**Kick-off: hollow-shaft robot joint actuator**

Our customer runs a fleet of robot arms in its own plants and repairs them in its own workshop. It needs a heavier shoulder joint: one closed unit with its motor and drive electronics, and the arm's cables running through its middle. We plan 2,500 a year.

- **Load:** 35 kg in all at 1 m from the axis. 345 N m continuous, 738 N m peak.
- **Motion:** 120 degrees/s, unlimited turning both ways, at most 1 arc minute of play at the output.
- **Supply:** 48 V DC within 10%, 1,000 W continuous per joint. Power and CAN pass on to the next joint. The harness has XT60 and Micro-Fit 3.0 plugs.
- **Sensing:** the joint measures its own torque, and knows its output angle at switch-on without moving.
- **Stopping:** a two-channel 24 V stop circuit. On a stop or a lost supply, the joint must hold twice the continuous torque, 690 N m.
- **Room:** 190 mm diameter, 160 mm length, 10.5 kg. Clear passage for a 25 mm cable bundle.
- **Driven link:** twelve M6 bolts on a 120 mm circle with 22.5 degree pitch; the four places 90 degrees apart stay free.
- **Carrying link:** twelve M6 bolts on a 159 mm circle, evenly spaced. Its seat lies 25 mm behind the driven link's.
- **Surroundings:** indoors, dry, 0 to 40 °C. No grease may reach the links or cables.
- **Repair:** the electronics, and whatever holds the arm without power, must come out from the end away from the driven link, with both links still bolted on and nothing greased opened.

Our shop mills, turns and grinds. Regular suppliers cast, forge, stamp, mould, cut and bend sheet, weld, heat-treat, plate and populate circuit boards, and we buy catalogue drive parts.

# The design

**What the arm asks of the joint**

35 kg at 1 m is 343 N m, so 345 N m is simply holding the arm level. If the axis stands upright, the same 343 N m tilts the output instead, so the main bearing must take it too. At 120 degrees/s the output turns at 20 rpm. The cable passage runs through everything, so shafts, seals and boards have to fit around it.

**A hundred to one around a cable passage**

A direct drive of this diameter falls far short of 345 N m, so a reducer is needed. A planetary gear's sun would have to surround the passage, a tube and the motor shaft, about 50 mm. With a 170 mm ring gear, the most a 190 mm body allows, one stage gives 1 + 170/50 = 4.4. It takes three such stages to reach 85, each adding length and play.

A strain wave gear does it in one stage. Torque goes roughly with the cube of size: size 40 is rated for this load, and size 32 would give about half. I choose the hat type over the cup. A cup closes inward to a bolted floor; the hat's brim turns outward, so the barrel stays open for a seal, a bearing and a sensor. The brim stands still and the 202-tooth circular spline is the output, which makes the ratio 202/2 = 101.

**Motor, ratio and supply**

The motor is a frameless 142 x 20 mm stator with a 16-pole rotor, wound to order to give 0.198 N m/A. I assume 75% gear efficiency and 0.3 N m of seal drag.

- Continuous: 345/(101 x 0.75) + 0.3 = 4.9 N m, or 25 A of the 27.5 A rating.
- Peak: 738/(101 x 0.75) + 0.3 = 10.0 N m, against 10.2 at 54 A.
- Speed: 2,020 rpm at 12 V rms per 1,000 rpm makes 24.2 V rms, or 34 V at the crest. At 25 A, with an estimated 0.04 ohm and 0.16 mH a phase, that becomes √3 x √((19.8 + 1.4)² + 9.5²) = 40 V, under the 43.2 V of a supply 10% low.

A winding for 15 V per 1,000 rpm would take 43 V before any load, and leave nothing on a low supply. A fifth fewer turns of thicker wire cure that, for a quarter more motor current. The MOSFETs are rated 300 A and the phase plug 60 A, against 54 A at peak; the 3.3 mm² leads carry 7.5 A/mm² at 25 A. The XT60 inlet passes the same power with either winding.

A ratio near 120 would need 41 V for speed alone, too near the 43.2 V of a low supply. A ratio near 50 would need twice the peak motor torque.

The stator is shrunk into the aluminium housing by 0.115 to 0.18 mm. Aluminium outgrows steel by 11 x 10⁻⁶ x 142 = 0.0016 mm per degree, so the loosest fit still grips at 90 °C. A 3 mm pin keys it beyond that.

**Carrying the link in 23 mm of length**

Between the circular spline and the brim there are 23 mm. A pair of thin ball bearings that clears the gear's barrel, 105 x 130 x 13 mm, would take 26. One crossed-roller bearing with its races cut into our own rings fits: sixty 6 mm rollers on a 138 mm circle. Half of them take the tilt, which puts 4 x 343/(0.138 x 30)/sin 45° = 470 N on the worst, or about 500 with the weight itself. On 4.2 mm of contact that presses about 1,200 MPa, against the 4,000 a hardened race bears at rest. The outer ring is also the mounting flange.

The link's bolts run through the plate into the circular spline, so output torque goes from gear to link without crossing the bearing. On the fixed side, 24 M4 screws clamp the brim. At peak each holds 738/0.0815/24 = 377 N sideways, which needs 2.5 kN of clamp at a friction of 0.15.

**Two hollow shafts, one inside the other**

The output plate carries a tube with a 28.5 mm bore to the rear. Around it the motor shaft spins at 2,020 rpm, 1.25 mm away at the tail, so a 6807 bearing in the cover steadies the tube.

The gear pushes its cam along the axis with about 2 x 738/0.102 x 0.07 x tan 20° = 370 N at peak. The wave spring at the rear bearing gives about 290 N and could not hold that alone. The front bearing, a 6811, is therefore locked both ways by shoulders and snap rings.

**Holding without power**

A brake on the output would need 690 N m; on the motor shaft, 6.8. A latching pin would be smaller, but cannot slow a moving arm. I use a spring-applied disc.

Six springs of 57 N press two linings of 36.75 mm mean radius. At the lowest friction, 0.3, they hold 342 x 2 x 0.3 x 0.03675 = 7.5 N m, or 762 N m at the output. When wear opens the gap from 0.2 to 0.3 mm, that falls to 730. The coil then has to beat 327 N; I expect about 400, still to be tested. It sits between two switches, and either stop channel cuts it.

**Feeling torque, knowing the angle**

The flexspline's barrel stands still and carries the whole output torque, at 79 MPa of shear at peak. A magnetoelastic ring inside it reads that stress across 1.1 mm, with no wire on a flexing part. Strain gauges on the output would need leads across an endless joint.

The ring holds only coils. It lies behind the gear, where a failed circuit could not be changed without opening the grease room, so the circuit sits on the drive board, joined to the coils by two pairs of wires.

Two concentric magnetic rings at the rear give absolute angles, one on the motor shaft and one on the tube, both read by one board.

**Grease, leads and heat**

Three lip seals and six O-rings close the grease room, and the stator's pressed-in pin plugs the one hole left to the motor. All leads stay in the fixed part and end at a ring-shaped drive board; those from in front of the carrier pass through openings in it. The board's six MOSFETs press through soft pads on the aluminium cover, which carries their heat away.

**How the pieces are made**

- **Output plate:** forged in 6061 with its stem, then turned. Bar would mean 5.3 kg of metal for a 0.4 kg part.
- **Housing, cover, carrier:** turned from 6061. A cast housing would still need every seat turned, and pores could leak grease.
- **Bearing rings:** 100Cr6, turned, induction hardened and ground, with race and pilot in one chucking so that they run true. Rollers enter through a hole whose plug is ground with the flange; the two stay a pair.
- **Motor shaft:** 42CrMo4 tube, with a hardened seal land.
- **Brake:** plate and armature are laser-cut S235 ground on both faces; the yoke is turned.
- **Roller spacers:** 150,000 a year, so moulded in acetal.
- **Bought:** gear set, motor, ball bearings, seals, brake disc, coil, torque sensor.

**Building it and opening it again**

Sensor, warm-fitted stator, front bearing, rotor and carrier go into the housing first. The hat and the loaded output bearing follow from the front, then the cam, turned slowly while the rim screws are tightened, and last the plate.

The rear is built for repair. Cover, drive board, encoder board and its seat, and the two encoder hubs come off in turn. Three screws then free the brake as a closed cartridge, gauged on the bench. The arm must be propped first. After a change of drive board, the torque reading is calibrated with a known weight on the arm.

**Check against the brief**

- 345 N m continuous, 35 kg at 1 m: 25 of 27.5 A calculated, too close on an assumed efficiency to call met. Heating is to be tested, in the phase leads and plug too, and at standstill, where one phase can carry the crest of 35 A steadily.
- 738 N m peak: 750 calculated. With 2% in hand and an assumed efficiency, to be tested, at 0 °C too, where stiff grease costs most. At full speed the peak would take 53 V, so 48 V gives it only up to about 107 degrees/s, and a low supply up to about 95; the customer must say if that is enough.
- 120 degrees/s: 40 V calculated under load, against 43.2 V with the supply 10% low. The winding's resistance and inductance are estimates, so this is to be tested at that voltage. Unlimited turning: met by the joint itself, which has no hard stop. Cables through the bore still twist, so their limit is set in software, once we are told how many turns they bear.
- 1,000 W continuous: to be tested. Full speed and 345 N m coincide only for a moment, as the arm passes level; the shaft alone then takes 1,027 W. Over a half turn of lifting the load averages 343 x 2/π = 218 N m, which takes 218/(101 x 0.75) + 0.3 = 3.2 N m at 2,020 rpm, or about 670 W. That leaves 330 W for losses in the motor and drive, still to be measured.
- Play of 1 arc minute: to be tested.
- Torque measurement: to be tested. The sensor is made to order and unproven on this gear, the largest risk. Its lead takes the coils' weak signal past the motor, and must be tested for noise.
- Angle at switch-on: to be tested. Chip and ring data must be confirmed before boards are ordered.
- Holding 690 N m: 730 calculated with worn linings and a friction of 0.3. With 6% in hand, to be tested, as is the two-channel stop.
- Size: met, 170 of 190 mm diameter and 143.6 of 160 mm length over the power socket. The harness plugs and their bends get the other 16 mm, still to be checked. Mass: about 9.5 of 10.5 kg, an estimate, so to be weighed with its grease.
- Cable passage: met, 28.5 mm for a 25 mm bundle. Both link patterns and the 25 mm offset: met, with twelve M6 threads each on 120 and 159 mm.
- Power and CAN onward: met for the connections, with an inlet, an outlet and two bus sockets. The 60 A inlet also carries the next joint's current: two like this take 2 x 23 = 46 A on a low supply, whose heating is to be tested, but 73 A if one peaks and 100 A if both do. The controller must keep the sum within 60 A, or the next joint needs its own feed.
- Grease kept in, 0 to 40 °C: to be tested. The socket windows are unsealed, so the unit suits only dry, fairly clean rooms.
- Repair from the rear: met for the brake, encoders and both boards, which hold all the circuits, the torque sensor's too. Its coils stay behind the gear, so changing those means opening it. Whether they count as electronics is a question for the customer.

design.py (build123d, millimetres) builds the pieces and their assembly, and ends with product, the parts list, where each made piece names the folder of its shop programs. Its other words: bodies: what moves as one, the first standing still; joins: how the copies of a body hold; joints: a tree, each at 0 in the pose drawn; after: joints that move first; stops: copies that meet at the end of a range; couples: gears, screws, belts and cables; springs: their two ends; cables: drawn only; order: each copy with the way it comes from, and how far; show: about six seconds of the product at work; stands: false if it is held, hung or bolted down; mounted: what a wall, door or bench holds; part_of: the larger machine; yearly: how many are made in a year; spec: the ratings, loads, sizes and flows of such a product; drives: what moves each axis; tools: tool points with their payload; unit: two parts of one bought reducer or screw; tolerances: datums, sizes and fits that matter, by piece. Part 1 of 2:

FILE: design.py
"""Hollow-shaft strain wave joint actuator: 170 mm frame, size 40 hat gear, 101 : 1, 48 V.

Every round piece is built about its own Z, which points from the output to the rear; angles count as seen from the rear.
A turned section is two lists of (diameter, z) from front to rear; a third figure is a chamfer or, if negative, a radius.
"""

import math

from build123d import *


# Frame and fits
frame_d, bore_d = 170, 28.5
ratio = 101  # 202 teeth turn round 200 that stand still
output_clock = -3
edge, burr = 0.5, 0.3
slip, tight, snug, bond = 0.04, 0.05, 0.01, 0.06  # on the diameter: pilots, the rotor's press fit, k5 bearing seats, glued seats
locate = 0.01  # play of the four pilots between cam and circular spline, sized to the measured gear set: the cam runs 0.02 off centre at worst
pitch = {3: 0.5, 4: 0.7, 5: 0.8, 6: 1}
clearance = {3: 3.4, 4: 4.5, 5: 5.5, 6: 6.6}
cap_head = {3: (5.5, 2.5), 4: (7, 3), 5: (8.5, 4)}  # ISO 4762: head, key
dowel_d, dowel_slip_d, dowel_press_d = 3, 3.05, 2.98  # the housing's m6 pins stay tight in their H7 holes when it is hot
cord, cord_room, cord_step = 1.5, 4.4, 1.15  # O-rings: cord, and the groove that takes it

# Output plate and tube
plate_d, plate_t = 132, 6
recess_d, recess_h, bore_chamfer = 108, 0.5, 1.3
output_pcd, output_places, plate_screws = 120, 16, 4
plate_pocket_w, plate_pocket_h = 13, 2
low_head_d, low_head_h, plate_screw_l = 10.5, 1.5, 12
plate_pilot_d, plate_pilot_h = 103, 3.5
tube_d, tube_root_d, tube_waist_d, tube_tail_d, tube_end = 35, 37, 34.5, 32.5, 142.5
z_wear_sleeve, wear_sleeve_l, wear_sleeve_t, tube_lead_in = 16, 13, 0.28, 2  # the tube seal's land

# Strain wave gear set, size 40
# Its teeth are left plain, and the flexspline round where the cam makes it oval
spline_t, spline_bore_d, spline_pilot_d, spline_pilot_h = 20, 102, 128, 2
spline_tap, spline_sink_d, spline_sink_h, spline_ring_d = 12, 9, 7, 105
flex_bore_d, flex_wall, flex_teeth_d, flex_teeth_w, flex_l = 99.2, 0.6, 101.8, 16, 39
brim_t, brim_bore_d, brim_pilot_d, brim_pilot_h, brim_ring_d = 5, 142, 146, 3, 150
brim_slot_l = 3.6  # radial: the pilot centres the brim, and the dowel only clocks it
cam_major, cam_minor, cam_t, cam_web, cam_hollow_d = 75, 73, 15.5, (5.5, 11.5), 66
cam_pcd, cam_screws = 49, 6
flex_section, flex_ring_t, flex_ball_d, flex_balls = 12.05, 2.7, 8, 23

# Cross-roller bearing: the black flange is its outer ring
flange_setback, flange_t = 25, 24
mount_pcd, mount_holes, mount_tap = 159, 12, 9
rim_pcd, rim_screws, rim_pocket_w, rim_pocket_h, rim_tap = 163, 24, 7.6, 4.5, 12
seal_d, seal_w, seal_seat_h, seal_furrow = 148, 6, 6.5, (139, 144)
race_d, race_z, race_gap, race_half, race_relief = 138, 14, 1, 4.25, 1.5
rollers, roller_d, roller_l = 60, 6, 5.8
spacer_d, spacer_t, spacer_hole_d = 5.8, 1.2, 2  # with the rollers they leave 0.7 of the raceway free
plug_d, plug_l, plug_angle, plug_pin_l = 10, 15.3, 90, 18
plug_ring_d, plug_cord, plug_groove_d, plug_groove_w, plug_groove_z = 8, 1, 8.4, 1.4, 6
flange_dowel_angle, flange_dowel_l = 270, 16
ring_t, ring_bore_d, ring_relief_d, ring_relief_z, ring_collar_h, ring_land, ring_tap = 20, 104, 110, 4, 1.8, 6.5, 8.5

# Motor housing, from its face on the brim
housing_l, housing_bore_d = 69, 158
hub_d, hub_h, hub_nose_d, hub_throat_d, wall_back = 97, 23, 76, 64, 1.5
shaft_seal_d, shaft_seal_w, shaft_seal_floor = 68, 8, -13.5
front_seat, bore_groove_d, bore_groove_w, bore_snap_b, bore_snap_t = -11, 73.8, 1.85, 2.8, 1.7  # snap ring SB 72
stator_seat, stator_ledge_d, carrier_seat = 10, 133, 37.5
shrink, key_pcd, key_angle = 0.18, 138.5, 20  # the stator, ground to h6, is shrunk into an H7 seat, tight to 90 C at the least, and keyed by a pin
pilot_spread = 0.02  # the brim's pilot grows by this once the stator is in
lead_slot_d, lead_slot_r, lead_slot_floor, lead_slots = 12, 71.5, 2.5, 6
sensor_pcd, sensor_screws, sensor_tap, sensor_t, sensor_sink_h = 87, 3, 6.5, 11, 4
neck_d, neck_l, neck_ring_d, neck_groove_d, neck_groove_z = 8, 9, 6, 6.4, 3  # the sensor's neck carries its socket into the wall
carrier_pcd, carrier_screws, carrier_tap, carrier_dowel_angle = 150, 6, 8, 15
cover_pcd, cover_screws, cover_tap, cover_dowel_angle = 164, 8, 8, 0
dowel_l, dowel_in = 8, 5

# Frameless motor, 18 slots and 16 poles
stator_d, stator_bore_d, stack, stator_yoke_d, slots, tooth_w, shoe_t, slot_gap = 142, 86, 20, 128, 18, 7.5, 2.5, 2.5
coil_w, coil_from, coil_to, end_turn, star_r, star_w, star_t = 15.4, 46.5, 62.5, 4.5, 60, 6, 1.5
rotor_d, rotor_yoke_d, rotor_bore_d, rotor_l, poles, magnet_arc = 84.8, 78, 68, 22, 16, 19

# Ball bearings: bore, outside, width
front_bearing, rear_bearing, tube_bearing = (55, 72, 9), (50, 65, 7), (35, 47, 7)

# Motor shaft, from its end in the cam
shaft_l, shaft_bore_d, shaft_tap = 92, 40, 7
tube_seal_d, tube_seal_w = 42, 4
shaft_front_seat, shaft_neck_d, shaft_collar_d, shaft_collar_t, shaft_rotor_seat = 21, 59, 72, 2, 41
shaft_groove_d, snap_groove_w, shaft_snap_b, shaft_snap_t = 53.8, 1.6, 2.3, 1.5  # snap ring SW 55
shaft_hollow_d, shaft_hollow = 54, (42, 58)
shaft_step_d, shaft_rear_seat = 54, 64
drive_d, drive_af, drive_flats, drive_from = 49.8, 46, 4, 74
tail_bore_d, tail_pcd = 37, 43.5

# Bearing carrier, from its face on the housing's step
carrier_t, carrier_hub_d, carrier_hub_h, carrier_floor, carrier_hole_d = 5.5, 72, 5, 3.5, 56
carrier_d, carrier_pilot_h, carrier_boss_d, carrier_boss_h, carrier_clock_d = 157.5, 4, 60, 1.5, 5.8
carrier_fit = 0.09  # a light press once the stator has spread the housing; it is drawn out by the standoffs' threads
window_r, window_w, window_arc, window_angles = 60, 12, 48, [180, 270]
carrier_notch_w, carrier_notch_r = 10, 75
wave_h, wave_t, wave_w, waves = 2.2, 0.8, 4, 4
standoff_pcd, standoff_l, standoff_af = 136, 32, 5.5

# Spring-applied brake, a closed cartridge: 340 N on two linings of friction 0.3 to 0.4 hold 7.5 to 10 N m, 760 N m or more at the output
brake_d, brake_pcd, brake_screws, brake_clock = 104, 96, 3, 30
ear_pcd, ear_w, ear_clock = 116, 9, 105
brake_plate_t, disc_d, disc_t, disc_play, disc_hub_d, lining_t = 2.3, 87, 3, 0.2, 54, 0.8
armature_t, armature_bore_d, armature_notch_w = 3.3, 55, 7.3
brake_gap, residual_gap = 0.2, 0.05  # ground sleeves, armature and disc hold the gap within 0.04; the inner pole stands back, so that the armature can't stick
yoke_t, yoke_bore_d, coil_pocket, coil_pocket_h, coil_slot_w, coil_slot_h, yoke_tap = 10.2, 55, (64, 86), 7, 4, 5.5, 5.5
sleeve_d, sleeve_nose_d, sleeve_in = 7, 5, 1.5
springs, spring_d, spring_wire, spring_coils, spring_free, spring_pocket_d, spring_pocket_h = 6, 5.5, 1, 4.5, 10.5, 6, 8

# Encoders: each ring has a master track of 64 pole pairs, and a nonius track of 63 inside it
pole_pairs, motor_tracks, output_tracks = 64, (2, 4), (1.5, 3.6)  # pole width and distance of the tracks, for the iC-MU200 and the iC-MU150
motor_ring, output_ring, ring_magnet_t = (70, 86), (50, 65), 1.5
output_ring_lead = 0.2  # its finer poles run 0.4 from their chip, the motor ring's 0.6
motor_hub_d, motor_hub_lip, motor_hub_floor, motor_hub_web, motor_hub_face, motor_hub_well_d, motor_hub_dish_d = 53, 3, 2.5, (3, 4.5), 6.5, 50, 67
output_hub_d, output_hub_web, output_hub_l, output_hub_step_d, set_screw_z = 41, 1.7, 13.5, 38, 8
seat_d, seat_bore_d, seat_h, seat_lip = 108, 88, 7.5, 1.5
seat_relief_w, seat_relief_h = 24, 2
board_t, board_hole_d = 1.6, 3.2
encoder_r, encoder_arc, encoder_screw_arc, encoder_tab_w, encoder_tab_r = (24.2, 53.5), 66, 22, 20, 61.5

# Drive board
drive_board_d, drive_hole_d = 148, 48
bridge_pitch, low_fet_y, high_fet_y, fet = 28, 38.5, 52.5, (9.9, 11.7, 2.3)
pad_w, pad_l, pad_t, pad_corner, pad_squeeze = 11, 28, 2, 1.5, 0.5
phase_x, phase_y, phase_pitch, phase_hole_d, phase_notch = -60, 20, 6, 3.4, (-50, -21, -3)
power_pitch, power_hole_d = 7.2, 4.5  # XT60
power_at, bus_at, signal_at = [(42, 17), (56, 17)], [(42, -4), (57, -4)], (48, -21)
socket_r, relief_r, relief_from, relief_to = 60, 68, 234, 291
lamp_at, light_pipe_d, light_pipe_l = (-7, -52), 3, 11
gh_pitch = 1.25  # JST GH
sh = 6, 2.9, 0.5, 0, 4.25, 3, 2  # JST SH pair, 4 pins: width, height, wall, mouth, length, depth of the mouth, grip
sensor_angle, thermistor_angle, encoder_angle, brake_angle = 240, 255, 270, 285

# Rear cover, from its face on the housing
cover_l, cover_rim_t, cover_pilot_h, cover_dome_d, cover_chamfer = 20, 5, 2, 157, 2
cover_bore_d, cover_floor, cover_hub_d, cover_hub_face, cover_seat, cover_hole_d = 151, 17, 54, 9, 17, 43  # the tube bearing floats 0.5 in its seat
sink_arc, pocket_corner = 100, 6.5
power_window, bus_window, signal_window, window_corner, latch_room = (10, 17.5), (12, 13), (24, 13), 2.2, 1.5

# Where the pieces lie behind the output face
z_ring = plate_t + spline_t
z_race = flange_setback + race_z
z_brim = flange_setback + flange_t
z_housing = z_brim + brim_t
z_front_bearing = z_housing + front_seat
z_shaft = z_front_bearing - shaft_front_seat
z_cam = z_shaft - cam_web[1]
z_sensor = z_housing - hub_h
z_stator = z_housing + stator_seat
z_star = z_stator + stack + end_turn + star_t
z_rear_bearing = z_shaft + shaft_rear_seat
z_carrier = z_housing + carrier_seat
z_brake = z_carrier + carrier_t
z_disc = z_brake + brake_plate_t
z_armature = z_disc + disc_t
z_yoke = z_armature + armature_t + brake_gap
z_seat = z_yoke + yoke_t
z_motor_hub = z_shaft + shaft_l
z_rings = z_motor_hub + motor_hub_face
z_output_ring = z_rings + output_ring_lead
z_output_hub = z_output_ring - output_hub_web
z_encoder = z_seat + seat_h
z_drive = z_brake + standoff_l
z_parts = z_drive + board_t
z_cover = z_housing + housing_l
z_tube_bearing = z_output_hub + output_hub_l
sleeve_l = z_yoke - z_disc
sensor_seat = sensor_t - hub_h
motor_reader_r, output_reader_r = (pole_pairs * pole / math.pi - apart / 2 for pole, apart in (motor_tracks, output_tracks))
spring_fitted = spring_pocket_h + brake_gap
sink_face = z_parts + fet[2] + pad_t - pad_squeeze - z_cover


def spaced(count, first=0):
    return [first + k * 360 / count for k in range(count)]


def polar(r, angle):
    return r * math.cos(math.radians(angle)), r * math.sin(math.radians(angle))


# Hole patterns
output_angles = spaced(output_places)
plate_screw_angles = spaced(plate_screws)
spline_angles = spaced(output_places, 180 / output_places)
mount_angles = spaced(mount_holes, 180 / mount_holes)
rim_angles = spaced(rim_screws, 180 / rim_screws)
cam_angles = spaced(cam_screws)
tail_angles = spaced(drive_flats, 180 / drive_flats)
sensor_angles = spaced(sensor_screws, sensor_angle + 60)
carrier_angles = spaced(carrier_screws, 180 / carrier_screws)
standoff_angles = spaced(4, 45) + [0, 90]  # the last two back the sockets and the MOSFETs
standoffs = len(standoff_angles)
brake_angles = spaced(brake_screws, brake_clock)
ear_angles = spaced(brake_screws, ear_clock)
seat_angles = spaced(brake_screws, brake_clock + 60)
spring_angles = spaced(springs)
encoder_screw_angles = [encoder_angle - encoder_screw_arc, encoder_angle + encoder_screw_arc]
cover_angles = spaced(cover_screws, 180 / cover_screws)
set_screw_angles = [0, 90]
bridges = [-bridge_pitch, 0, bridge_pitch]


def circle_of(pcd, angles, z=0, front=False):
    """Places on a bolt circle, X outward; their Z points out of the face, to the rear or to the front."""
    return [Rot(0, 0, a) * Pos(pcd / 2, 0, z) * Rot(180 * front, 0, 0) for a in angles]


def section(outside, inside):
    """Half section of a turned piece, with its chamfers and radii."""
    corners = outside + inside[::-1]
    with BuildSketch() as half:
        Polygon(*[(c[0] / 2, c[1]) for c in corners], align=None)
        for d, z, size in (c for c in corners if len(c) > 2):
            corner = half.vertices().sort_by_distance((d / 2, z, 0))[0]
            chamfer(corner, size) if size > 0 else fillet(corner, -size)
    return Plane.XZ * half.sketch


def bored(*steps):
    """The room of a hole below z = 0, from its (diameter, depth) corners."""
    with BuildPart() as room:
        revolve(section([(d, -depth) for d, depth in steps], [(0, 0), (0, -steps[-1][1])]), Axis.Z)
    return room.part


def drill_depth(size, thread):
    return thread + 2 * pitch[size]


def tapped(size, thread, through=False):
    """A countersunk thread; a blind one ends in its core hole."""
    core = size - pitch[size]
    return bored((size + 2 * burr, 0), (size, burr), (size, thread), *([] if through else [(core, thread), (core, drill_depth(size, thread))]))


def reamed(d, depth):
    return bored((d + 2 * burr, 0), (d, burr), (d, depth))


def counterbored(size, sink_d, sink_h, depth):
    return bored((sink_d, 0), (sink_d, sink_h), (clearance[size], sink_h), (clearance[size], depth))


def open_pocket(width, reach=12):
    """A pocket round a screw, open toward +X."""
    with BuildSketch() as pocket:
        with Locations((reach / 2, 0)):
            SlotCenterToCenter(reach, width)
    return pocket.sketch


def sector(r0, r1, middle, arc):
    with BuildSketch() as fan:
        with BuildLine():
            a = CenterArc((0, 0), r0, middle - arc / 2, arc)
            b = CenterArc((0, 0), r1, middle - arc / 2, arc)
            Line(a @ 0, b @ 0)
            Line(a @ 1, b @ 1)
        make_face()
    return fan.sketch


def face_groove(d, z, way):
    """The corners, going outward, of a groove for an O-ring in the face at z."""
    return [(d, z), (d, z + way * cord_step), (d + cord_room, z + way * cord_step), (d + cord_room, z)]


def ring_groove(d, floor_d, z):
    """The corners of a groove for a 1 mm O-ring round a pin."""
    return [(each_d, z + side * plug_groove_w / 2) for each_d, side in ((d, -1), (floor_d, -1), (floor_d, 1), (d, 1))]


def race(side, z, half=race_half):
    """A 90 degree raceway with its relief: side 1 in the outer ring, -1 in the inner."""
    d = lambda depth: race_d + 2 * side * depth
    front = [(d(race_gap / 2), race_gap / 2 - half), (d(half - race_relief / 2), -race_relief / 2), (d(race_half), -race_relief / 2)]
    return [(d, z + dz) for d, dz in front] + [(d, z - dz) for d, dz in front[::-1]]


# Output and cross-roller bearing

plate_outside = [(plate_d, 0, edge), (plate_d, plate_t, burr), (plate_pilot_d - slip / 2, plate_t), (plate_pilot_d - slip / 2, plate_t + plate_pilot_h, burr)]
tube_outside = [(tube_root_d, plate_t + plate_pilot_h, -2), (tube_root_d, z_wear_sleeve), (tube_d + tight, z_wear_sleeve), (tube_d + tight, z_wear_sleeve + wear_sleeve_l),
                (tube_waist_d, z_wear_sleeve + wear_sleeve_l + tube_lead_in), (tube_waist_d, z_output_hub), (tube_tail_d - slip / 2, z_output_hub), (tube_tail_d - slip / 2, tube_end, edge)]
plate_inside = [(recess_d + recess_h, 0), (recess_d - recess_h, recess_h), (bore_d, recess_h, bore_chamfer), (bore_d, tube_end, edge)]


def make_output_plate():
    with BuildPart() as plate:
        revolve(section(plate_outside + tube_outside, plate_inside), Axis.Z)
        with BuildSketch():
            with Locations(circle_of(output_pcd, plate_screw_angles)):
                add(open_pocket(plate_pocket_w))
        extrude(amount=plate_pocket_h, mode=Mode.SUBTRACT)
        with Locations(circle_of(output_pcd, output_angles)):  # for M6 bolts of the driven link
            Hole(clearance[6] / 2)
    return plate.part


def make_wear_sleeve():
    land_d = tube_d + 2 * wear_sleeve_t
    with BuildPart() as sleeve:
        revolve(section([(land_d, 0), (land_d, wear_sleeve_l, wear_sleeve_t / 2)], [(tube_d, 0), (tube_d, wear_sleeve_l)]), Axis.Z)
    return sleeve.part


flange_outside = [(frame_d, 0, edge), (frame_d, flange_t, edge)]
flange_mouth = [(seal_d, 0, edge), (seal_d, seal_seat_h), (race_d + race_gap, seal_seat_h, burr)]
flange_back = [(race_d + race_gap, flange_t - brim_pilot_h - burr, burr), (brim_pilot_d, flange_t - brim_pilot_h - burr), (brim_pilot_d, flange_t, burr)]
flange_dowel_in = (flange_dowel_l - brim_t) / 2


def make_bearing_flange():
    with BuildPart() as flange:
        revolve(section(flange_outside, flange_mouth + race(1, race_z) + flange_back), Axis.Z)
        with BuildSketch():
            with Locations(circle_of(rim_pcd, rim_angles)):
                add(open_pocket(rim_pocket_w, 5))
        extrude(amount=rim_pocket_h, mode=Mode.SUBTRACT)
        with Locations(circle_of(rim_pcd, rim_angles)):
            Hole(clearance[4] / 2)
        with Locations(circle_of(mount_pcd, mount_angles, front=True)):  # for M6 bolts of the carrying link
            add(tapped(6, mount_tap), mode=Mode.SUBTRACT)
        with Locations(Rot(0, 0, plug_angle) * Pos(frame_d / 2, 0, race_z) * Rot(0, 90, 0)):  # loading hole
            add(reamed(plug_d, frame_d / 2 - race_d / 2), mode=Mode.SUBTRACT)
        with Locations(circle_of(mount_pcd, [plug_angle], flange_t)):
            add(reamed(dowel_d, plug_pin_l + 1), mode=Mode.SUBTRACT)
        with Locations(circle_of(rim_pcd, [flange_dowel_angle], flange_t)):
            add(reamed(dowel_slip_d, flange_dowel_in + 1), mode=Mode.SUBTRACT)
    return flange.part


ring_race_z = z_race - z_ring
ring_front = [(plate_d, -ring_collar_h, edge), (plate_d, ring_land, -edge), (race_d - race_gap, ring_land, burr)]
ring_back = [(race_d - race_gap, ring_t, edge)]
ring_inside = [(spline_pilot_d, -ring_collar_h, edge), (spline_pilot_d, 0), (ring_bore_d, 0, burr), (ring_bore_d, ring_relief_z, burr), (ring_relief_d, ring_relief_z, -1), (ring_relief_d, ring_t, edge)]


def make_inner_ring():
    with BuildPart() as ring:
        revolve(section(ring_front + race(-1, ring_race_z) + ring_back, ring_inside), Axis.Z)
        with Locations(circle_of(output_pcd, spline_angles, front=True)):
            add(tapped(5, ring_tap), mode=Mode.SUBTRACT)
    return ring.part


plug_face_r = (race_d + race_gap) / 2
plug_outside = [(plug_d - locate, 0, burr), (plug_d - locate, plug_l, edge)]
plug_groove = ring_groove(plug_d - locate, plug_groove_d, plug_groove_z)
plug_pin_z = mount_pcd / 2 - plug_face_r


def make_loading_plug():  # carries the outer raceway on: it is pinned in its flange and ground with it
    with BuildPart() as plug:
        revolve(section(plug_outside[:1] + plug_groove + plug_outside[1:], [(0, 0), (0, plug_l)]), Axis.Z)
        with BuildSketch(Plane.YZ):  # the raceway, from the pitch circle outward
            Polygon((-race_half, -race_gap / 2), (0, race_half - race_gap / 2), (race_half, -race_gap / 2), align=None)
        revolve(axis=Axis((0, 0, -plug_face_r), (0, 1, 0)), mode=Mode.SUBTRACT)
        Box(plug_d, race_relief, 2 * race_half - race_gap, mode=Mode.SUBTRACT)
        with Locations((0, 0, plug_pin_z)):
            Cylinder(dowel_d / 2, plug_d, rotation=(90, 0, 0), mode=Mode.SUBTRACT)
    return plug.part


def make_roller():
    with BuildPart() as roller:
        Cylinder(roller_d / 2, roller_l)
        chamfer(roller.edges().filter_by(GeomType.CIRCLE), burr)
    return roller.part


def make_roller_spacer():  # it leans to lie flat on both rollers, and its hole holds grease
    with BuildPart() as spacer:
        Cylinder(spacer_d / 2, spacer_t)
        Hole(spacer_hole_d / 2)
    return spacer.part


# Strain wave gear set

def make_circular_spline():
    outside = [(plate_d, 0, burr), (plate_d, spline_t - spline_pilot_h, burr), (spline_pilot_d - locate, spline_t - spline_pilot_h), (spline_pilot_d - locate, spline_t, burr)]
    inside = [*face_groove(spline_ring_d, 0, 1)[::-1], (plate_pilot_d, 0, burr), (plate_pilot_d, plate_pilot_h + edge), (spline_bore_d, plate_pilot_h + edge),
              (spline_bore_d, spline_t), *face_groove(spline_ring_d, spline_t, -1)]
    with BuildPart() as spline:
        revolve(section(outside, inside), Axis.Z)
        with Locations(circle_of(output_pcd, output_angles, front=True)):
            add(tapped(6, spline_tap), mode=Mode.SUBTRACT)
        with Locations(circle_of(output_pcd, spline_angles, front=True)):
            add(counterbored(5, spline_sink_d, spline_sink_h, spline_t), mode=Mode.SUBTRACT)
    return spline.part


def make_flexspline():
    cup_d, band = flex_bore_d + 2 * flex_wall, flex_teeth_w - flex_l
    outside = [(flex_teeth_d, -flex_l), (flex_teeth_d, band), (cup_d, band + 2), (cup_d, 0, -2), (brim_bore_d, 0), (brim_bore_d, -brim_pilot_h),
               (brim_pilot_d - locate, -brim_pilot_h, edge), (brim_pilot_d - locate, 0), *face_groove(brim_ring_d, 0, 1), (frame_d, 0, burr), (frame_d, brim_t, burr)]
    floor = brim_t - brim_pilot_h - burr
    inside = [(flex_bore_d, -flex_l), (flex_bore_d, flex_wall, -2 - flex_wall), (brim_bore_d, flex_wall), (brim_bore_d, floor), (brim_pilot_d, floor),
              (brim_pilot_d, brim_t, burr), *face_groove(brim_ring_d, brim_t, -1)]
    with BuildPart() as hat:
        revolve(section(outside, inside), Axis.Z)
        with Locations(circle_of(rim_pcd, rim_angles)):
            Hole(clearance[4] / 2)
        with BuildSketch():
            with Locations(circle_of(rim_pcd, [flange_dowel_angle])):
                SlotOverall(brim_slot_l, dowel_slip_d)
        extrude(amount=brim_t, mode=Mode.SUBTRACT)
    return hat.part


def make_wave_generator():  # the oval cam
    with BuildPart() as cam:
        with BuildSketch():
            Ellipse(cam_major / 2, cam_minor / 2)
        extrude(amount=cam_t)
        revolve(section([(cam_hollow_d, 0), (cam_hollow_d, cam_web[0]), (shaft_bore_d, cam_web[0]), (shaft_bore_d, cam_web[1]), (front_bearing[0], cam_web[1]),
                         (front_bearing[0], cam_t - edge), (front_bearing[0] + 2 * edge, cam_t)], [(0, 0), (0, cam_t)]), Axis.Z, mode=Mode.SUBTRACT)
        with Locations(circle_of(cam_pcd, cam_angles)):
            Hole(clearance[3] / 2)
    return cam.part


def make_flexible_bearing():  # as the cam bends it
    a, b = cam_major / 2, cam_minor / 2
    with BuildPart() as bearing:
        with BuildSketch():
            for out, mode in ((flex_section, Mode.ADD), (flex_section - flex_ring_t, Mode.SUBTRACT), (flex_ring_t, Mode.ADD), (0, Mode.SUBTRACT)):
                Ellipse(a + out, b + out, mode=mode)
        extrude(amount=cam_t)
        with Locations([(polar(a + flex_section / 2, t)[0], polar(b + flex_section / 2, t)[1], cam_t / 2) for t in spaced(flex_balls, 5)]):
            Sphere(flex_ball_d / 2)
    return bearing.part


# Motor

housing_hub = [(hub_nose_d - slip, -hub_h, edge), (hub_nose_d - slip, sensor_seat), (hub_d, sensor_seat, burr), (hub_d, -brim_pilot_h)]
housing_pilot_d = brim_pilot_d - locate - pilot_spread
housing_outside = [(housing_pilot_d, -brim_pilot_h, edge), (housing_pilot_d, 0), (frame_d, 0, edge), (frame_d, housing_l, edge)]
housing_mouth = [(shaft_seal_d, -hub_h, edge), (shaft_seal_d, shaft_seal_floor), (hub_throat_d, shaft_seal_floor, burr)]
housing_seat = [(hub_throat_d, front_seat, burr), (front_bearing[1], front_seat)]
bore_snap_z = front_seat + front_bearing[2]
housing_groove_z = bore_snap_z + bore_snap_t - bore_groove_w  # the ring bears on the far wall; the groove's spare width lies under the bearing's corner
housing_groove = [(front_bearing[1], housing_groove_z), (bore_groove_d, housing_groove_z), (bore_groove_d, housing_groove_z + bore_groove_w), (front_bearing[1], housing_groove_z + bore_groove_w)]
housing_back = [(front_bearing[1], wall_back, edge), (stator_ledge_d, wall_back), (stator_ledge_d, stator_seat, burr), (stator_d - shrink, stator_seat), (stator_d - shrink, carrier_seat, edge),
                (carrier_d, carrier_seat), (carrier_d, carrier_seat + carrier_pilot_h), (housing_bore_d, carrier_seat + carrier_pilot_h + 1), (housing_bore_d, housing_l, edge)]


def make_motor_housing():
    with BuildPart() as housing:
        revolve(section(housing_hub + housing_outside, housing_mouth + housing_seat + housing_groove + housing_back), Axis.Z)
        with Locations(circle_of(rim_pcd, rim_angles, front=True)):  # all holes and slots
            add(tapped(4, rim_tap), mode=Mode.SUBTRACT)
        with Locations(circle_of(rim_pcd, [flange_dowel_angle], front=True)):
            add(reamed(dowel_press_d, flange_dowel_in + edge), mode=Mode.SUBTRACT)
        with Locations(circle_of(sensor_pcd, sensor_angles, sensor_seat, front=True)):
            add(tapped(3, sensor_tap), mode=Mode.SUBTRACT)
        with Locations(circle_of(sensor_pcd, [sensor_angle], sensor_seat, front=True)):  # the sensor's neck; its plug passes too
            add(reamed(neck_d, wall_back - sensor_seat), mode=Mode.SUBTRACT)
        with Locations(circle_of(key_pcd, [key_angle], -brim_pilot_h, front=True)):
            add(reamed(dowel_press_d, brim_pilot_h + stator_seat), mode=Mode.SUBTRACT)
        with BuildSketch(Plane.XY.offset(lead_slot_floor)):
            with PolarLocations(lead_slot_r, lead_slots):
                Circle(lead_slot_d / 2)
        extrude(amount=carrier_seat, mode=Mode.SUBTRACT)
        with Locations(circle_of(carrier_pcd, carrier_angles, carrier_seat)):
            add(tapped(4, carrier_tap), mode=Mode.SUBTRACT)
        with Locations(circle_of(carrier_pcd, [carrier_dowel_angle], carrier_seat) + circle_of(cover_pcd, [cover_dowel_angle], housing_l)):
            add(reamed(dowel_press_d, dowel_in + edge), mode=Mode.SUBTRACT)
        with Locations(circle_of(cover_pcd, cover_angles, housing_l)):
            add(tapped(3, cover_tap), mode=Mode.SUBTRACT)
    return housing.part


def make_stator():
    with BuildPart() as core:
        with BuildSketch():
            Circle(stator_bore_d / 2 + shoe_t)
            with PolarLocations(stator_bore_d / 2, slots, 180 / slots):
                Rectangle(4 * shoe_t, slot_gap, mode=Mode.SUBTRACT)
            with PolarLocations((stator_bore_d + stator_d) / 4, slots):
                Rectangle((stator_d - stator_bore_d) / 2 - shoe_t, tooth_w)
            Circle(stator_bore_d / 2, mode=Mode.SUBTRACT)
        extrude(amount=stack)
        revolve(section([(stator_d, 0, edge), (stator_d, stack, edge)], [(stator_yoke_d, 0), (stator_yoke_d, stack)]), Axis.Z)
        with BuildSketch():  # keyway, behind a tooth
            with Locations(circle_of(key_pcd, [key_angle])):
                add(open_pocket(dowel_d + disc_play))
        extrude(amount=stack, mode=Mode.SUBTRACT)
    return core.part


def make_stator_winding():  # tooth coils and the ring that joins them
    with BuildPart() as coil:
        with BuildSketch(Plane.YZ.offset(coil_from)):
            with Locations((0, stack / 2)):
                RectangleRounded(coil_w, stack + 2 * end_turn, end_turn)
                Rectangle(tooth_w, stack, mode=Mode.SUBTRACT)
        extrude(amount=coil_to - coil_from)
    with BuildPart() as winding:
        with PolarLocations(0, slots):
            add(coil.part)
        with BuildSketch(Plane.XY.offset(stack + end_turn + star_t)):
            Circle(star_r + star_w / 2)
            Circle(star_r - star_w / 2, mode=Mode.SUBTRACT)
        extrude(amount=-2 * star_t)
    return winding.part


def make_rotor():  # steel ring with arc magnets
    with BuildPart() as rotor:
        revolve(section([(rotor_yoke_d, 0), (rotor_yoke_d, rotor_l)], [(rotor_bore_d, 0, edge), (rotor_bore_d, rotor_l, edge)]), Axis.Z)
        with BuildSketch(Plane.XY.offset((rotor_l - stack) / 2)):
            with PolarLocations(0, poles):
                add(sector(rotor_yoke_d / 2 - 1, rotor_d / 2, 0, magnet_arc))
        extrude(amount=stack)
    return rotor.part


def make_thermistor():
    with BuildPart() as bead:
        Box(3, 5, 1.5, align=(Align.CENTER, Align.CENTER, Align.MIN))
    return bead.part


shaft_nose_d, shaft_front_d, shaft_rear_d = front_bearing[0] - locate, front_bearing[0] + snug, rear_bearing[0] + snug
shaft_nose = [(shaft_nose_d, 0, edge)]
shaft_groove_z = shaft_front_seat - shaft_snap_t  # the ring bears on the far wall, as in the housing
shaft_groove = [(shaft_nose_d, shaft_groove_z), (shaft_groove_d, shaft_groove_z), (shaft_groove_d, shaft_groove_z + snap_groove_w), (shaft_front_d, shaft_groove_z + snap_groove_w)]
shaft_neck = [(shaft_front_d, shaft_front_seat + front_bearing[2]), (shaft_neck_d, shaft_front_seat + front_bearing[2], burr), (shaft_neck_d, shaft_rotor_seat - shaft_collar_t),
              (shaft_collar_d, shaft_rotor_seat - shaft_collar_t, burr)]
shaft_back = [(shaft_collar_d, shaft_rotor_seat, burr), (rotor_bore_d + tight, shaft_rotor_seat), (rotor_bore_d + tight, shaft_rotor_seat + rotor_l, edge), (shaft_step_d, shaft_rotor_seat + rotor_l),
              (shaft_step_d, shaft_rear_seat, burr), (shaft_rear_d, shaft_rear_seat), (shaft_rear_d, shaft_rear_seat + rear_bearing[2]), (drive_d, shaft_rear_seat + rear_bearing[2] + edge),
              (drive_d, shaft_l, edge)]
shaft_mouth = [(tube_seal_d, 0, burr), (tube_seal_d, tube_seal_w), (shaft_bore_d, tube_seal_w, burr)]
shaft_room = [(shaft_bore_d, shaft_hollow[0]), (shaft_hollow_d, shaft_hollow[0]), (shaft_hollow_d, shaft_hollow[1]), (tail_bore_d, shaft_hollow[1])]
shaft_tail = [(tail_bore_d, shaft_l, burr)]


def make_motor_shaft():
    with BuildPart() as shaft:
        revolve(section(shaft_nose + shaft_groove + shaft_neck + shaft_back, shaft_mouth + shaft_room + shaft_tail), Axis.Z)
        with BuildSketch(Plane.XY.offset(drive_from)):  # flats for the brake disc
            with PolarLocations(drive_af / 2, drive_flats):
                Rectangle(5, drive_af, align=(Align.MIN, Align.CENTER))
        extrude(amount=shaft_l - drive_from, mode=Mode.SUBTRACT)
        with Locations(circle_of(cam_pcd, cam_angles, front=True) + circle_of(tail_pcd, tail_angles, shaft_l)):
            add(tapped(3, shaft_tap), mode=Mode.SUBTRACT)
    return shaft.part


neck_socket = Pos(sh[1] / 2, 0, neck_l) * Rot(0, -90, 0)


# The flexspline's barrel stands still and carries the output's whole torque: 37 MPa of shear at 345 N m, 79 at 738.
# Four heads in the ring excite it and read its permeability across a 1.1 gap, so it needs no magnetising; their sum cancels the wave.
# The heads are coils only, wired in series: their circuit is on the drive board, where it can be changed from the rear.
def make_torque_sensor():
    with BuildPart() as neck:
        revolve(section([(neck_d - slip, 0), *ring_groove(neck_d - slip, neck_groove_d, neck_groove_z), (neck_d - slip, neck_l, burr)], [(0, 0), (0, neck_l)]), Axis.Z)
        extrude(neck_socket * keyed_nose(sh[0] - 2 * sh[2], sh[1] - 2 * sh[2], sh[1] / 2, 0), amount=-sh[5], mode=Mode.SUBTRACT)
    with BuildPart() as sensor:
        revolve(section([(hub_d, 0, edge), (hub_d, sensor_t, burr)], [(hub_nose_d, 0, burr), (hub_nose_d, sensor_t, edge)]), Axis.Z)
        with Locations(circle_of(sensor_pcd, [sensor_angle], sensor_t)):
            add(neck.part)
        with Locations(circle_of(sensor_pcd, sensor_angles, front=True)):
            add(counterbored(3, 6, sensor_sink_h, sensor_t), mode=Mode.SUBTRACT)
    return sensor.part


carrier_outside = [(carrier_hub_d, -carrier_hub_h, edge), (carrier_hub_d, 0), (carrier_d + carrier_fit, 0, edge), (carrier_d + carrier_fit, carrier_t, edge),
                   (carrier_boss_d - disc_play, carrier_t), (carrier_boss_d - disc_play, carrier_t + carrier_boss_h, edge)]
carrier_inside = [(rear_bearing[1], -carrier_hub_h, edge), (rear_bearing[1], carrier_floor), (carrier_hole_d, carrier_floor, burr), (carrier_hole_d, carrier_t + carrier_boss_h, burr)]


def carrier_openings():
    """Windows and a notch for the leads."""
    with BuildSketch() as openings:
        with Locations(circle_of(0, window_angles)):
            SlotArc(Edge.make_circle(window_r, start_angle=-window_arc / 2, end_angle=window_arc / 2), window_w)
        with Locations(circle_of(2 * carrier_notch_r, [sensor_angle])):
            add(open_pocket(carrier_notch_w))
    return openings.sketch


def make_bearing_carrier():
    with BuildPart() as carrier:
        revolve(section(carrier_outside, carrier_inside), Axis.Z)
        extrude(carrier_openings(), amount=carrier_t, dir=(0, 0, 1), mode=Mode.SUBTRACT)
        with Locations(circle_of(carrier_pcd, carrier_angles)):
            Hole(clearance[4] / 2)
        with Locations(circle_of(carrier_pcd, [carrier_dowel_angle])):
            Hole(dowel_slip_d / 2)
        with Locations(circle_of(brake_pcd, brake_angles)):  # the heads of the brake's screws stand in these, and clock it
            Hole(carrier_clock_d / 2)
        with Locations(circle_of(ear_pcd, ear_angles, carrier_t) + circle_of(standoff_pcd, standoff_angles, carrier_t)):
            add(tapped(3, carrier_t, through=True), mode=Mode.SUBTRACT)
    return carrier.part


def make_wave_spring():  # gap type
    r, rise = rear_bearing[1] / 2 - burr - wave_w / 2, (wave_h - wave_t) / 2
    with BuildPart() as spring:
        for angle in range(0, 346, 15):
            with BuildSketch(Plane.XZ.rotated((0, 0, angle))):
                with Locations((r, rise * math.cos(math.radians(waves * angle)))):
                    Rectangle(wave_w, wave_t)
        loft()
    return spring.part


# Brake

def brake_plate_outline():
    with BuildSketch() as outline:
        Circle(brake_d / 2)
        with Locations(circle_of((brake_pcd + ear_pcd) / 2, ear_angles)):
            SlotCenterToCenter((ear_pcd - brake_pcd) / 2, ear_w)
        fillet([v for v in outline.vertices() if abs(Vector(v).length - brake_d / 2) < 0.01 and abs(v.Y) > 0.01], 1.5)
        Circle(carrier_boss_d / 2, mode=Mode.SUBTRACT)
        with Locations(circle_of(brake_pcd, brake_angles) + circle_of(ear_pcd, ear_angles)):
            Circle(clearance[3] / 2, mode=Mode.SUBTRACT)
    return outline.sketch


def make_brake_plate():
    with BuildPart() as plate:
        extrude(brake_plate_outline(), amount=brake_plate_t)
    return plate.part


def disc_hole():
    with BuildSketch() as hole:
        Circle(drive_d / 2 + disc_play)
        Rectangle(drive_af + disc_play, drive_af + disc_play, mode=Mode.INTERSECT)
        fillet(hole.vertices(), 3.5)
    return hole.sketch


def make_brake_disc():  # a steel core that slides on the shaft's flats, with a lining bonded to each face
    front = [(disc_hub_d, 0), (disc_hub_d, lining_t), (carrier_boss_d, lining_t), (carrier_boss_d, 0), (disc_d, 0)]
    with BuildPart() as disc:
        revolve(section(front + [(d, disc_t - z) for d, z in front[::-1]], [(0, 0), (0, disc_t)]), Axis.Z)
        extrude(disc_hole(), amount=disc_t, dir=(0, 0, 1), mode=Mode.SUBTRACT)
    return disc.part


def armature_outline():
    with BuildSketch() as outline:
        Circle(brake_d / 2)
        Circle(armature_bore_d / 2, mode=Mode.SUBTRACT)
        with Locations(circle_of(brake_pcd, brake_angles)):
            add(open_pocket(armature_notch_w), mode=Mode.SUBTRACT)
    return outline.sketch


def make_armature():  # the sleeves keep it from turning
    with BuildPart() as armature:
        extrude(armature_outline(), amount=armature_t)
    return armature.part


yoke_outside = [(brake_d - slip, 0, burr), (brake_d - slip, yoke_t, edge)]
yoke_inside = [(sum(coil_pocket) / 2, 0), (sum(coil_pocket) / 2, residual_gap), (yoke_bore_d, residual_gap, burr), (yoke_bore_d, yoke_t, edge)]


def make_brake_yoke():
    with BuildPart() as yoke:
        revolve(section(yoke_outside, yoke_inside), Axis.Z)
        with BuildSketch():
            Circle(coil_pocket[1] / 2)
            Circle(coil_pocket[0] / 2, mode=Mode.SUBTRACT)
        extrude(amount=coil_pocket_h, mode=Mode.SUBTRACT)
        with BuildSketch():
            with Locations(circle_of(sum(coil_pocket) / 2, [brake_angle])):
                add(open_pocket(coil_slot_w, brake_d / 4))
        extrude(amount=coil_slot_h, mode=Mode.SUBTRACT)
        with Locations(circle_of(brake_pcd, spring_angles, front=True)):
            add(reamed(spring_pocket_d, spring_pocket_h), mode=Mode.SUBTRACT)
        with Locations(circle_of(brake_pcd, brake_angles, front=True)):
            add(reamed(sleeve_nose_d, sleeve_in + edge), mode=Mode.SUBTRACT)
            add(bored((3, 0), (3, yoke_t)), mode=Mode.SUBTRACT)
        with Locations(circle_of(brake_pcd, seat_angles, yoke_t)):
            add(tapped(3, yoke_tap), mode=Mode.SUBTRACT)
    return yoke.part


def make_brake_coil():
    inner, outer, h = coil_pocket[0] + 0.4, coil_pocket[1] - 0.4, coil_pocket_h - edge
    with BuildPart() as coil:
        revolve(section([(outer, 0, edge), (outer, h, edge)], [(inner, 0, edge), (inner, h, edge)]), Axis.Z)
    return coil.part


sleeve_outside = [(sleeve_d, 0, burr), (sleeve_d, sleeve_l), (sleeve_nose_d - slip, sleeve_l), (sleeve_nose_d - slip, sleeve_l + sleeve_in, burr)]
sleeve_inside = [(clearance[3], 0), (clearance[3], sleeve_l + sleeve_in)]


def make_brake_sleeve():  # its shoulder stands on the pole face, so its ground length sets the air gap
    with BuildPart() as sleeve:
        revolve(section(sleeve_outside, sleeve_inside), Axis.Z)
    return sleeve.part


def make_brake_spring():  # the room that the coil spring takes
    with BuildPart() as spring:
        with BuildSketch():
            Circle(spring_d / 2)
            Circle(spring_d / 2 - spring_wire, mode=Mode.SUBTRACT)
        extrude(amount=spring_fitted)
    return spring.part


# Encoders

motor_hub_outside = [(motor_hub_d, -motor_hub_lip, burr), (motor_hub_d, motor_hub_web[0]), (motor_ring[1], motor_hub_web[0], burr), (motor_ring[1], motor_hub_face, burr),
                     (motor_ring[0] - bond, motor_hub_face), (motor_ring[0] - bond, motor_hub_face + 1, burr)]
motor_hub_pilot = [(drive_d + slip, -motor_hub_lip, burr), (drive_d + slip, 0), (tail_bore_d, 0, burr)]
motor_hub_inside = [(tail_bore_d, motor_hub_floor, burr), (motor_hub_well_d, motor_hub_floor), (motor_hub_well_d, motor_hub_web[1], burr), (motor_hub_dish_d, motor_hub_web[1]),
                    (motor_hub_dish_d, motor_hub_face + 1, burr)]


def make_motor_encoder_hub():  # screwed to the shaft's end, so that the brake comes out
    with BuildPart() as hub:
        revolve(section(motor_hub_outside, motor_hub_pilot + motor_hub_inside), Axis.Z)
        with Locations(circle_of(tail_pcd, tail_angles)):
            Hole(clearance[3] / 2)
    return hub.part


output_hub_end = output_hub_l + tube_bearing[2]
output_hub_outside = [(output_ring[1], 0, burr), (output_ring[1], output_hub_web, burr), (output_ring[0] - bond, output_hub_web), (output_ring[0] - bond, output_hub_web + 1, burr),
                      (output_hub_d, output_hub_web + 1), (output_hub_d, output_hub_l - 2, edge), (output_hub_step_d, output_hub_l - 2), (output_hub_step_d, output_hub_l),
                      (tube_bearing[0] + snug, output_hub_l), (tube_bearing[0] + snug, output_hub_end, burr)]
output_hub_inside = [(tube_tail_d, 0, burr), (tube_tail_d, output_hub_end)]


def make_output_encoder_hub():  # stops on the tube's shoulder, and carries the tube bearing against its own
    with BuildPart() as hub:
        revolve(section(output_hub_outside, output_hub_inside), Axis.Z)
        with Locations([at * Rot(0, 90, 0) for at in circle_of(output_hub_d, set_screw_angles, set_screw_z)]):
            add(tapped(3, 5, through=True), mode=Mode.SUBTRACT)
    return hub.part


def make_encoder_ring(inner, outer):
    with BuildPart() as ring:
        revolve(section([(outer, 0), (outer, ring_magnet_t)], [(inner, 0, burr), (inner, ring_magnet_t)]), Axis.Z)
    return ring.part


seat_outside = [(seat_d, -seat_lip, burr), (seat_d, seat_h, edge)]
seat_inside = [(brake_d, -seat_lip, burr), (brake_d, 0), (seat_bore_d, 0, burr), (seat_bore_d, seat_h, burr)]


def make_encoder_seat():
    with BuildPart() as seat:
        revolve(section(seat_outside, seat_inside), Axis.Z)
        with Locations(circle_of(brake_pcd, [encoder_angle], seat_h)):  # room for the board's memory chips
            Box(seat_relief_w, seat_relief_w, 2 * seat_relief_h, mode=Mode.SUBTRACT)
        with Locations(circle_of(brake_pcd, seat_angles)):
            Hole(clearance[3] / 2)
        with Locations(circle_of(brake_pcd, encoder_screw_angles, seat_h)):
            add(tapped(3, seat_h, through=True), mode=Mode.SUBTRACT)
    return seat.part


def encoder_board_outline():
    """It lies along +X, and is fitted with its parts toward the rings."""
    with BuildSketch() as outline:
        add(sector(*encoder_r, 0, encoder_arc))
        with Locations((encoder_tab_r, 0)):
            Rectangle(encoder_tab_w, encoder_tab_w, align=(Align.MAX, Align.CENTER))
        fillet(outline.vertices(), 1.5)
    return outline.sketch


encoder_holes = [polar(brake_pcd / 2, side * encoder_screw_arc) for side in (-1, 1)]


def make_encoder_board():
    with BuildPart() as board:
        extrude(encoder_board_outline(), amount=board_t, dir=(0, 0, 1))
        with Locations(encoder_holes):
            Hole(board_hole_d / 2)
    return board.part


# Drive and cover

def drive_board_outline():
    x, y0, y1 = phase_notch
    with BuildSketch() as outline:
        Circle(drive_board_d / 2)
        add(sector(relief_r, drive_board_d, (relief_from + relief_to) / 2, relief_to - relief_from), mode=Mode.SUBTRACT)
        with Locations((x, y0)):
            Rectangle(drive_board_d / 2, y1 - y0, align=(Align.MAX, Align.MIN), mode=Mode.SUBTRACT)
        fillet([v for v in outline.vertices() if v.Y < -1], 1.5)
        Circle(drive_hole_d / 2, mode=Mode.SUBTRACT)
    return outline.sketch


drive_holes = [polar(standoff_pcd / 2, a) for a in standoff_angles]


def make_drive_board():
    with BuildPart() as board:
        extrude(drive_board_outline(), amount=board_t, dir=(0, 0, 1))
        with Locations(drive_holes):
            Hole(board_hole_d / 2)
        with Locations(power_at), GridLocations(0, power_pitch, 1, 2):
            Hole(power_hole_d / 2)
        with Locations((phase_x, phase_y)), GridLocations(phase_pitch, 0, 3, 1):
            Hole(phase_hole_d / 2)
    return board.part


on_board = (Align.CENTER, Align.CENTER, Align.MIN)


def make_mosfet():  # TOLL case, drain tab toward +Y
    w, l, h = fet
    with BuildPart() as mosfet:
        Box(w, l - 1.3, h, align=on_board)
        Box(w - 1, l, 0.5, align=on_board)
    return mosfet.part


def make_thermal_pad():
    with BuildPart() as pad:
        with BuildSketch():
            RectangleRounded(pad_w, pad_l, pad_corner)
        extrude(amount=pad_t)
    return pad.part


def make_power_socket():  # XT60: two pins in a shroud with one keyed end
    with BuildPart() as socket:
        with BuildSketch() as shroud:
            Rectangle(8.2, 15.6)
            chamfer(shroud.vertices().group_by(Axis.Y)[0], 2.6)
        extrude(amount=13)
        extrude(offset(Pos(0, 0, 5) * shroud.sketch, -0.8, kind=Kind.INTERSECTION, mode=Mode.PRIVATE), amount=8, mode=Mode.SUBTRACT)
        with Locations((0, 0, -3)), GridLocations(0, power_pitch, 1, 2):
            Cylinder(2.15, 3, align=on_board)
            Cylinder(1.75, 15, align=on_board)
    return socket.part


def make_power_outlet():  # XT60: two sleeves sunk in a keyed nose
    with BuildPart() as outlet:
        with BuildSketch() as base:
            Rectangle(8.2, 15.6)
            chamfer(base.vertices().group_by(Axis.Y)[0], 2.6)
        extrude(amount=5)
        extrude(offset(Pos(0, 0, 5) * base.sketch, -0.9, kind=Kind.INTERSECTION, mode=Mode.PRIVATE), amount=7.5)
        with Locations((0, 0, -3)), GridLocations(0, power_pitch, 1, 2):
            Cylinder(2.15, 3, align=on_board)
        with Locations((0, 0, 5)), GridLocations(0, power_pitch, 1, 2):
            Cylinder(1.75, 7.5, align=on_board, mode=Mode.SUBTRACT)
    return outlet.part


def make_latch_socket(columns):  # Micro-Fit 3.0, two rows
    with BuildPart() as socket:
        Box(3 * columns + 0.65, 7.4, 9.9, align=on_board)
        with Locations((0, -4.4, 7)):
            Box(1.4, 1.4, 2, align=on_board)
        with Locations((0, 0, 3)), GridLocations(3, 3, columns, 2):
            Box(2.5, 2.5, 7, align=on_board, mode=Mode.SUBTRACT)
            Box(0.64, 0.64, 5, align=on_board)
    return socket.part


def keyed_nose(width, height, z, x):
    """Section of a plug's nose across X, with its two upper corners cut off as a key."""
    with BuildSketch(Plane.YZ.offset(x)) as nose:
        with Locations((0, z)):
            Rectangle(width, height)
        chamfer(nose.vertices().group_by(Axis.Y)[-1], height / 4)
    return nose.sketch


def gh(pins):
    """Width, height, wall, mouth, length, depth of the mouth and grip of a JST GH pair."""
    return gh_pitch * pins + 3.25, 4.2, 0.7, 2.45, 4.1, 3, 2.5


mr60 = 20, 8.2, 0.9, 15, 18, 7, 10  # the same sizes of the MR60 pair


def make_socket(width, height, wall, mouth, length, depth, grip):  # side entry, open toward +X
    with BuildPart() as socket:
        with Locations((mouth, 0, 0)):
            Box(length, width, height, align=(Align.MAX, Align.CENTER, Align.MIN))
        extrude(keyed_nose(width - 2 * wall, height - 2 * wall, height / 2, mouth), amount=-depth, mode=Mode.SUBTRACT)
    return socket.part


def make_plug(width, height, wall, mouth, length, depth, grip):
    with BuildPart() as plug:
        extrude(keyed_nose(width - 2 * wall + slip, height - 2 * wall + slip, height / 2, mouth), amount=-depth)
        with Locations((mouth, 0, height / 2)):
            Box(grip, width - wall, height - wall, align=(Align.MIN, Align.CENTER, Align.CENTER))
    return plug.part


cover_front = [(housing_bore_d - slip, -cover_pilot_h, edge), (housing_bore_d - slip, 0), (frame_d, 0, edge)]
cover_back = [(frame_d, cover_rim_t, edge), (cover_dome_d, cover_rim_t), (cover_dome_d, cover_l, cover_chamfer)]
cover_inside = [(cover_bore_d, -cover_pilot_h, edge), (cover_bore_d, cover_hub_face), (tube_bearing[1], cover_hub_face, edge), (tube_bearing[1], cover_seat),
                (cover_hole_d, cover_seat, burr), (cover_hole_d, cover_l, edge)]


def cover_window_outlines():
    with BuildSketch() as outlines:
        for sockets, size, shift in ((power_at, power_window, 0), (bus_at, bus_window, latch_room), ([signal_at], signal_window, latch_room)):
            with Locations([(x, y - shift) for x, y in sockets]):
                RectangleRounded(*size, window_corner)
    return outlines.sketch


def cover_pocket():
    """Room for the drive's parts; what it leaves standing cools the MOSFETs."""
    with BuildSketch() as pocket:
        add(sector(cover_hub_d / 2, cover_bore_d / 2, 270, 360 - sink_arc))
        fillet(pocket.vertices(), pocket_corner)
    return pocket.sketch

def make_rear_cover():
    with BuildPart() as cover:
        revolve(section(cover_front + cover_back, cover_inside), Axis.Z)
        with BuildSketch():
            Circle(cover_bore_d / 2)
            Circle(cover_hub_d / 2, mode=Mode.SUBTRACT)
        extrude(amount=sink_face, mode=Mode.SUBTRACT)
        extrude(cover_pocket(), amount=cover_floor, dir=(0, 0, 1), mode=Mode.SUBTRACT)
        extrude(cover_window_outlines(), amount=cover_l, mode=Mode.SUBTRACT)
        with Locations(circle_of(cover_pcd, cover_angles)):
            Hole(clearance[3] / 2)
        with Locations(circle_of(cover_pcd, [cover_dowel_angle])):
            Hole(dowel_slip_d / 2)
        with Locations(lamp_at):
            Hole(light_pipe_d / 2)
    return cover.part


def make_light_pipe():  # shows the status lamp
    shank = light_pipe_d + bond  # over its crush ribs
    with BuildPart() as pipe:
        revolve(section([(shank, -light_pipe_l, burr), (shank, 0), (light_pipe_d + 1, 0), (light_pipe_d + 1, edge, -burr)], [(0, -light_pipe_l), (0, edge)]), Axis.Z)
    return pipe.part


# Standard parts

def make_screw(size, length, head, key, key_depth):
    """A socket screw from the outline of its head."""
    top = head[-1][1]
    with BuildPart() as screw:
        revolve(section([(size, -length, 0.12 * size), *head], [(0, -length), (0, top)]), Axis.Z)
        with BuildSketch(Plane.XY.offset(top)):
            RegularPolygon(key / 2, 6, major_radius=False)
        extrude(amount=-key_depth, mode=Mode.SUBTRACT)
    return screw.part


def make_cap_screw(size, length):
    head, key = cap_head[size]
    return make_screw(size, length, [(size, 0), (head, 0), (head, size, 0.1 * size)], key, 0.55 * size)


def make_button_screw(length):  # M3
    return make_screw(3, length, [(3, 0), (5.7, 0), (5.7, 0.3), (4.6, 1.1), (2.6, 1.65)], 2, 1.1)


def make_plate_screw():
    return make_screw(6, plate_screw_l, [(6, 0), (low_head_d, 0), (low_head_d, low_head_h, burr)], 3, 2.5)


def make_set_screw():  # M3 x 4
    return make_screw(3, 4, [(3, 0)], 1.5, 1.5)


def make_standoff():  # M3, stud below and thread above
    with BuildPart() as post:
        with BuildSketch():
            RegularPolygon(standoff_af / 2, 6, major_radius=False)
        extrude(amount=standoff_l)
        revolve(section([(3, -5, burr), (3, 0)], [(0, -5), (0, 0)]), Axis.Z)
        with Locations((0, 0, standoff_l)):
            add(tapped(3, 6), mode=Mode.SUBTRACT)
    return post.part


def make_dowel(length):
    with BuildPart() as pin:
        Cylinder(dowel_d / 2, length, align=on_board)
        chamfer(pin.edges().filter_by(GeomType.CIRCLE), burr)
    return pin.part


def make_o_ring(bore, thick=cord):
    with BuildPart() as ring:
        Torus((bore + thick) / 2, thick / 2)
    return ring.part


def make_lip_seal(shaft, outer, width, furrow=()):
    """Closed face at z = 0, lip toward +Z; a furrow runs round that face between two diameters."""
    t = min(1.5, (outer - shaft) / 8)
    outside = [(outer, 0, burr), (outer, width, burr)]
    if furrow:
        outside = [(furrow[0], 0), (furrow[0] + 2 * burr, burr), (furrow[1] - 2 * burr, burr), (furrow[1], 0), *outside]
    inside = [(shaft + burr, 0), (shaft + t, width / 3), (shaft - burr, 0.7 * width), (shaft + t, 0.9 * width), (shaft + 3 * t, 0.9 * width), (shaft + 3 * t, t), (outer - 2 * t, t), (outer - 2 * t, width)]
    with BuildPart() as seal:
        revolve(section(outside, inside), Axis.Z)
    return seal.part


def make_snap_ring(inner, outer, thick):
    with BuildPart() as ring:
        extrude(sector(inner / 2, outer / 2, 0, 340), amount=thick, dir=(0, 0, 1))
    return ring.part


def make_bearing_inner(bore, outer, width):
    land = bore + 0.28 * (outer - bore)
    with BuildPart() as ring:
        revolve(section([(land, 0), (land, width)], [(bore, 0, edge), (bore, width, edge)]), Axis.Z)
        with Locations((0, 0, width / 2)):
            Torus((bore + outer) / 4, 0.14 * (outer - bore) + 0.02, mode=Mode.SUBTRACT)
    return ring.part


def make_bearing_outer(bore, outer, width):  # with its balls and shields
    land, lip = outer - 0.28 * (outer - bore), bore + 0.32 * (outer - bore)
    front = [(land, 0), (land, burr), (lip, burr), (lip, 2 * burr), (land, 2 * burr)]
    with BuildPart() as ring:
        revolve(section([(outer, 0, edge), (outer, width, edge)], front + [(d, width - z) for d, z in front[::-1]]), Axis.Z)
        with Locations((0, 0, width / 2)), PolarLocations((bore + outer) / 4, 20, 9):
            Sphere(0.14 * (outer - bore))
    return ring.part


# The actuator lies on its side, output toward -Y
main_axis = Location((0, 0, frame_d / 2), (-90, 0, 0))
to_rear, to_front, flip = [0, 1, 0], [0, -1, 0], Rot(180, 0, 0)


def at(z, angle=0, r=0):
    return main_axis * Rot(0, 0, angle) * Pos(r, 0, z)


def on_drive(x, y, angle=0, above=0):
    return main_axis * Pos(x, y, z_parts + above) * Rot(0, 0, angle)


def copies(piece, pcd, angles, z, front=False, clock=0):
    return [at(0, clock) * place * piece for place in circle_of(pcd, angles, z, front)]


def point(z, angle=0, r=0):
    return [round(v, 2) for v in at(z, angle, r).position]


def outward(angle, way=1):
    x, y = polar(way, angle)
    return [round(x, 3), 0, round(-y, 3)]


encoder_place = at(z_encoder + board_t, encoder_angle) * flip
encoder_socket_r = encoder_tab_r - 3.5
encoder_socket_place = encoder_place * Pos(encoder_socket_r, 0, board_t)
neck_place = at(z_sensor + sensor_t, sensor_angle, sensor_pcd / 2)
phase_place = on_drive(phase_x, phase_y, -90)

if __name__ == "__main__":
    roller, spacer, mosfet, pad, bus_socket = make_roller(), make_roller_spacer(), make_mosfet(), make_thermal_pad(), make_latch_socket(2)
    spline_o_ring, brim_o_ring, dowel, board_screw, set_screw = make_o_ring(spline_ring_d), make_o_ring(brim_ring_d), make_dowel(dowel_l), make_button_screw(6), make_set_screw()
    encoder_socket, encoder_plug = make_socket(*gh(8)), make_plug(*gh(8))
    assembly = Compound(children=[
        at(z_housing) * make_motor_housing(),  # Motor housing
        at(0, output_clock) * make_output_plate(),  # Output plate
        at(z_wear_sleeve) * make_wear_sleeve(),  # Wear sleeve
        *copies(make_plate_screw(), output_pcd, plate_screw_angles, plate_pocket_h, True, output_clock),  # Plate screw
        at(plate_t, output_clock) * make_circular_spline(),  # Circular spline
        *copies(make_cap_screw(5, 20), output_pcd, spline_angles, plate_t + spline_sink_h, True, output_clock),  # Spline screw
        *[at(z) * spline_o_ring for z in (plate_t + cord_step / 2, z_ring - cord_step / 2)],  # Spline O-ring
        at(z_ring, output_clock) * make_inner_ring(),  # Inner ring
        at(flange_setback) * make_bearing_flange(),  # Bearing flange
        *[at(z_race, a, race_d / 2) * Rot(0, 45 + 90 * k, 0) * roller for k, a in enumerate(spaced(rollers, plug_angle))],  # Roller
        *[at(z_race, a, race_d / 2) * Rot(90 + (-1) ** k * 180 / rollers, 0, 0) * spacer for k, a in enumerate(spaced(rollers, plug_angle + 180 / rollers))],  # Roller spacer
        at(z_race, plug_angle, plug_face_r) * Rot(0, 90, 0) * Rot(0, 0, 90) * make_loading_plug(),  # Loading plug
        at(z_race, plug_angle, plug_face_r + plug_groove_z) * Rot(0, 90, 0) * make_o_ring(plug_ring_d, plug_cord),  # Plug O-ring
        at(z_brim - plug_pin_l - burr, plug_angle, mount_pcd / 2) * make_dowel(plug_pin_l),  # Plug pin
        at(flange_setback + seal_seat_h - seal_w) * make_lip_seal(plate_d, seal_d, seal_w, seal_furrow),  # Output seal
        *copies(make_cap_screw(4, 35), rim_pcd, rim_angles, flange_setback + rim_pocket_h, True),  # Rim screw
        at(z_brim - flange_dowel_in, flange_dowel_angle, rim_pcd / 2) * make_dowel(flange_dowel_l),  # Flange dowel
        at(z_brim) * make_flexspline(),  # Flexspline
        *[at(z) * brim_o_ring for z in (z_brim + cord_step / 2, z_housing - cord_step / 2)],  # Brim O-ring
        at(z_cam) * make_wave_generator(),  # Wave generator
        at(z_cam) * make_flexible_bearing(),  # Flexible bearing
        *copies(make_cap_screw(3, 12), cam_pcd, cam_angles, z_cam + cam_web[0], True),  # Cam screw
        at(z_shaft) * make_motor_shaft(),  # Motor shaft
        at(z_shaft + tube_seal_w) * flip * make_lip_seal(tube_d + 2 * wear_sleeve_t, tube_seal_d, tube_seal_w),  # Tube seal
        neck_place * Pos(0, 0, neck_groove_z) * make_o_ring(neck_ring_d, plug_cord),  # Sensor O-ring
        at(z_sensor) * make_torque_sensor(),  # Torque sensor
        neck_place * neck_socket * make_plug(*sh),  # Neck plug
        *copies(make_button_screw(12), sensor_pcd, sensor_angles, z_sensor + sensor_sink_h, True),  # Sensor screw
        at(z_housing + shaft_seal_floor) * flip * make_lip_seal(front_bearing[0], shaft_seal_d, shaft_seal_w),  # Shaft seal
        at(z_front_bearing) * make_bearing_inner(*front_bearing),  # Front bearing inner
        at(z_front_bearing) * make_bearing_outer(*front_bearing),  # Front bearing outer
        at(z_front_bearing - shaft_snap_t) * make_snap_ring(shaft_groove_d, shaft_groove_d + 2 * shaft_snap_b, shaft_snap_t),  # Shaft snap ring
        at(z_housing + bore_snap_z) * make_snap_ring(bore_groove_d - 2 * bore_snap_b, bore_groove_d, bore_snap_t),  # Bore snap ring
        at(z_housing - brim_pilot_h, key_angle, key_pcd / 2) * make_dowel(flange_dowel_l),  # Stator key
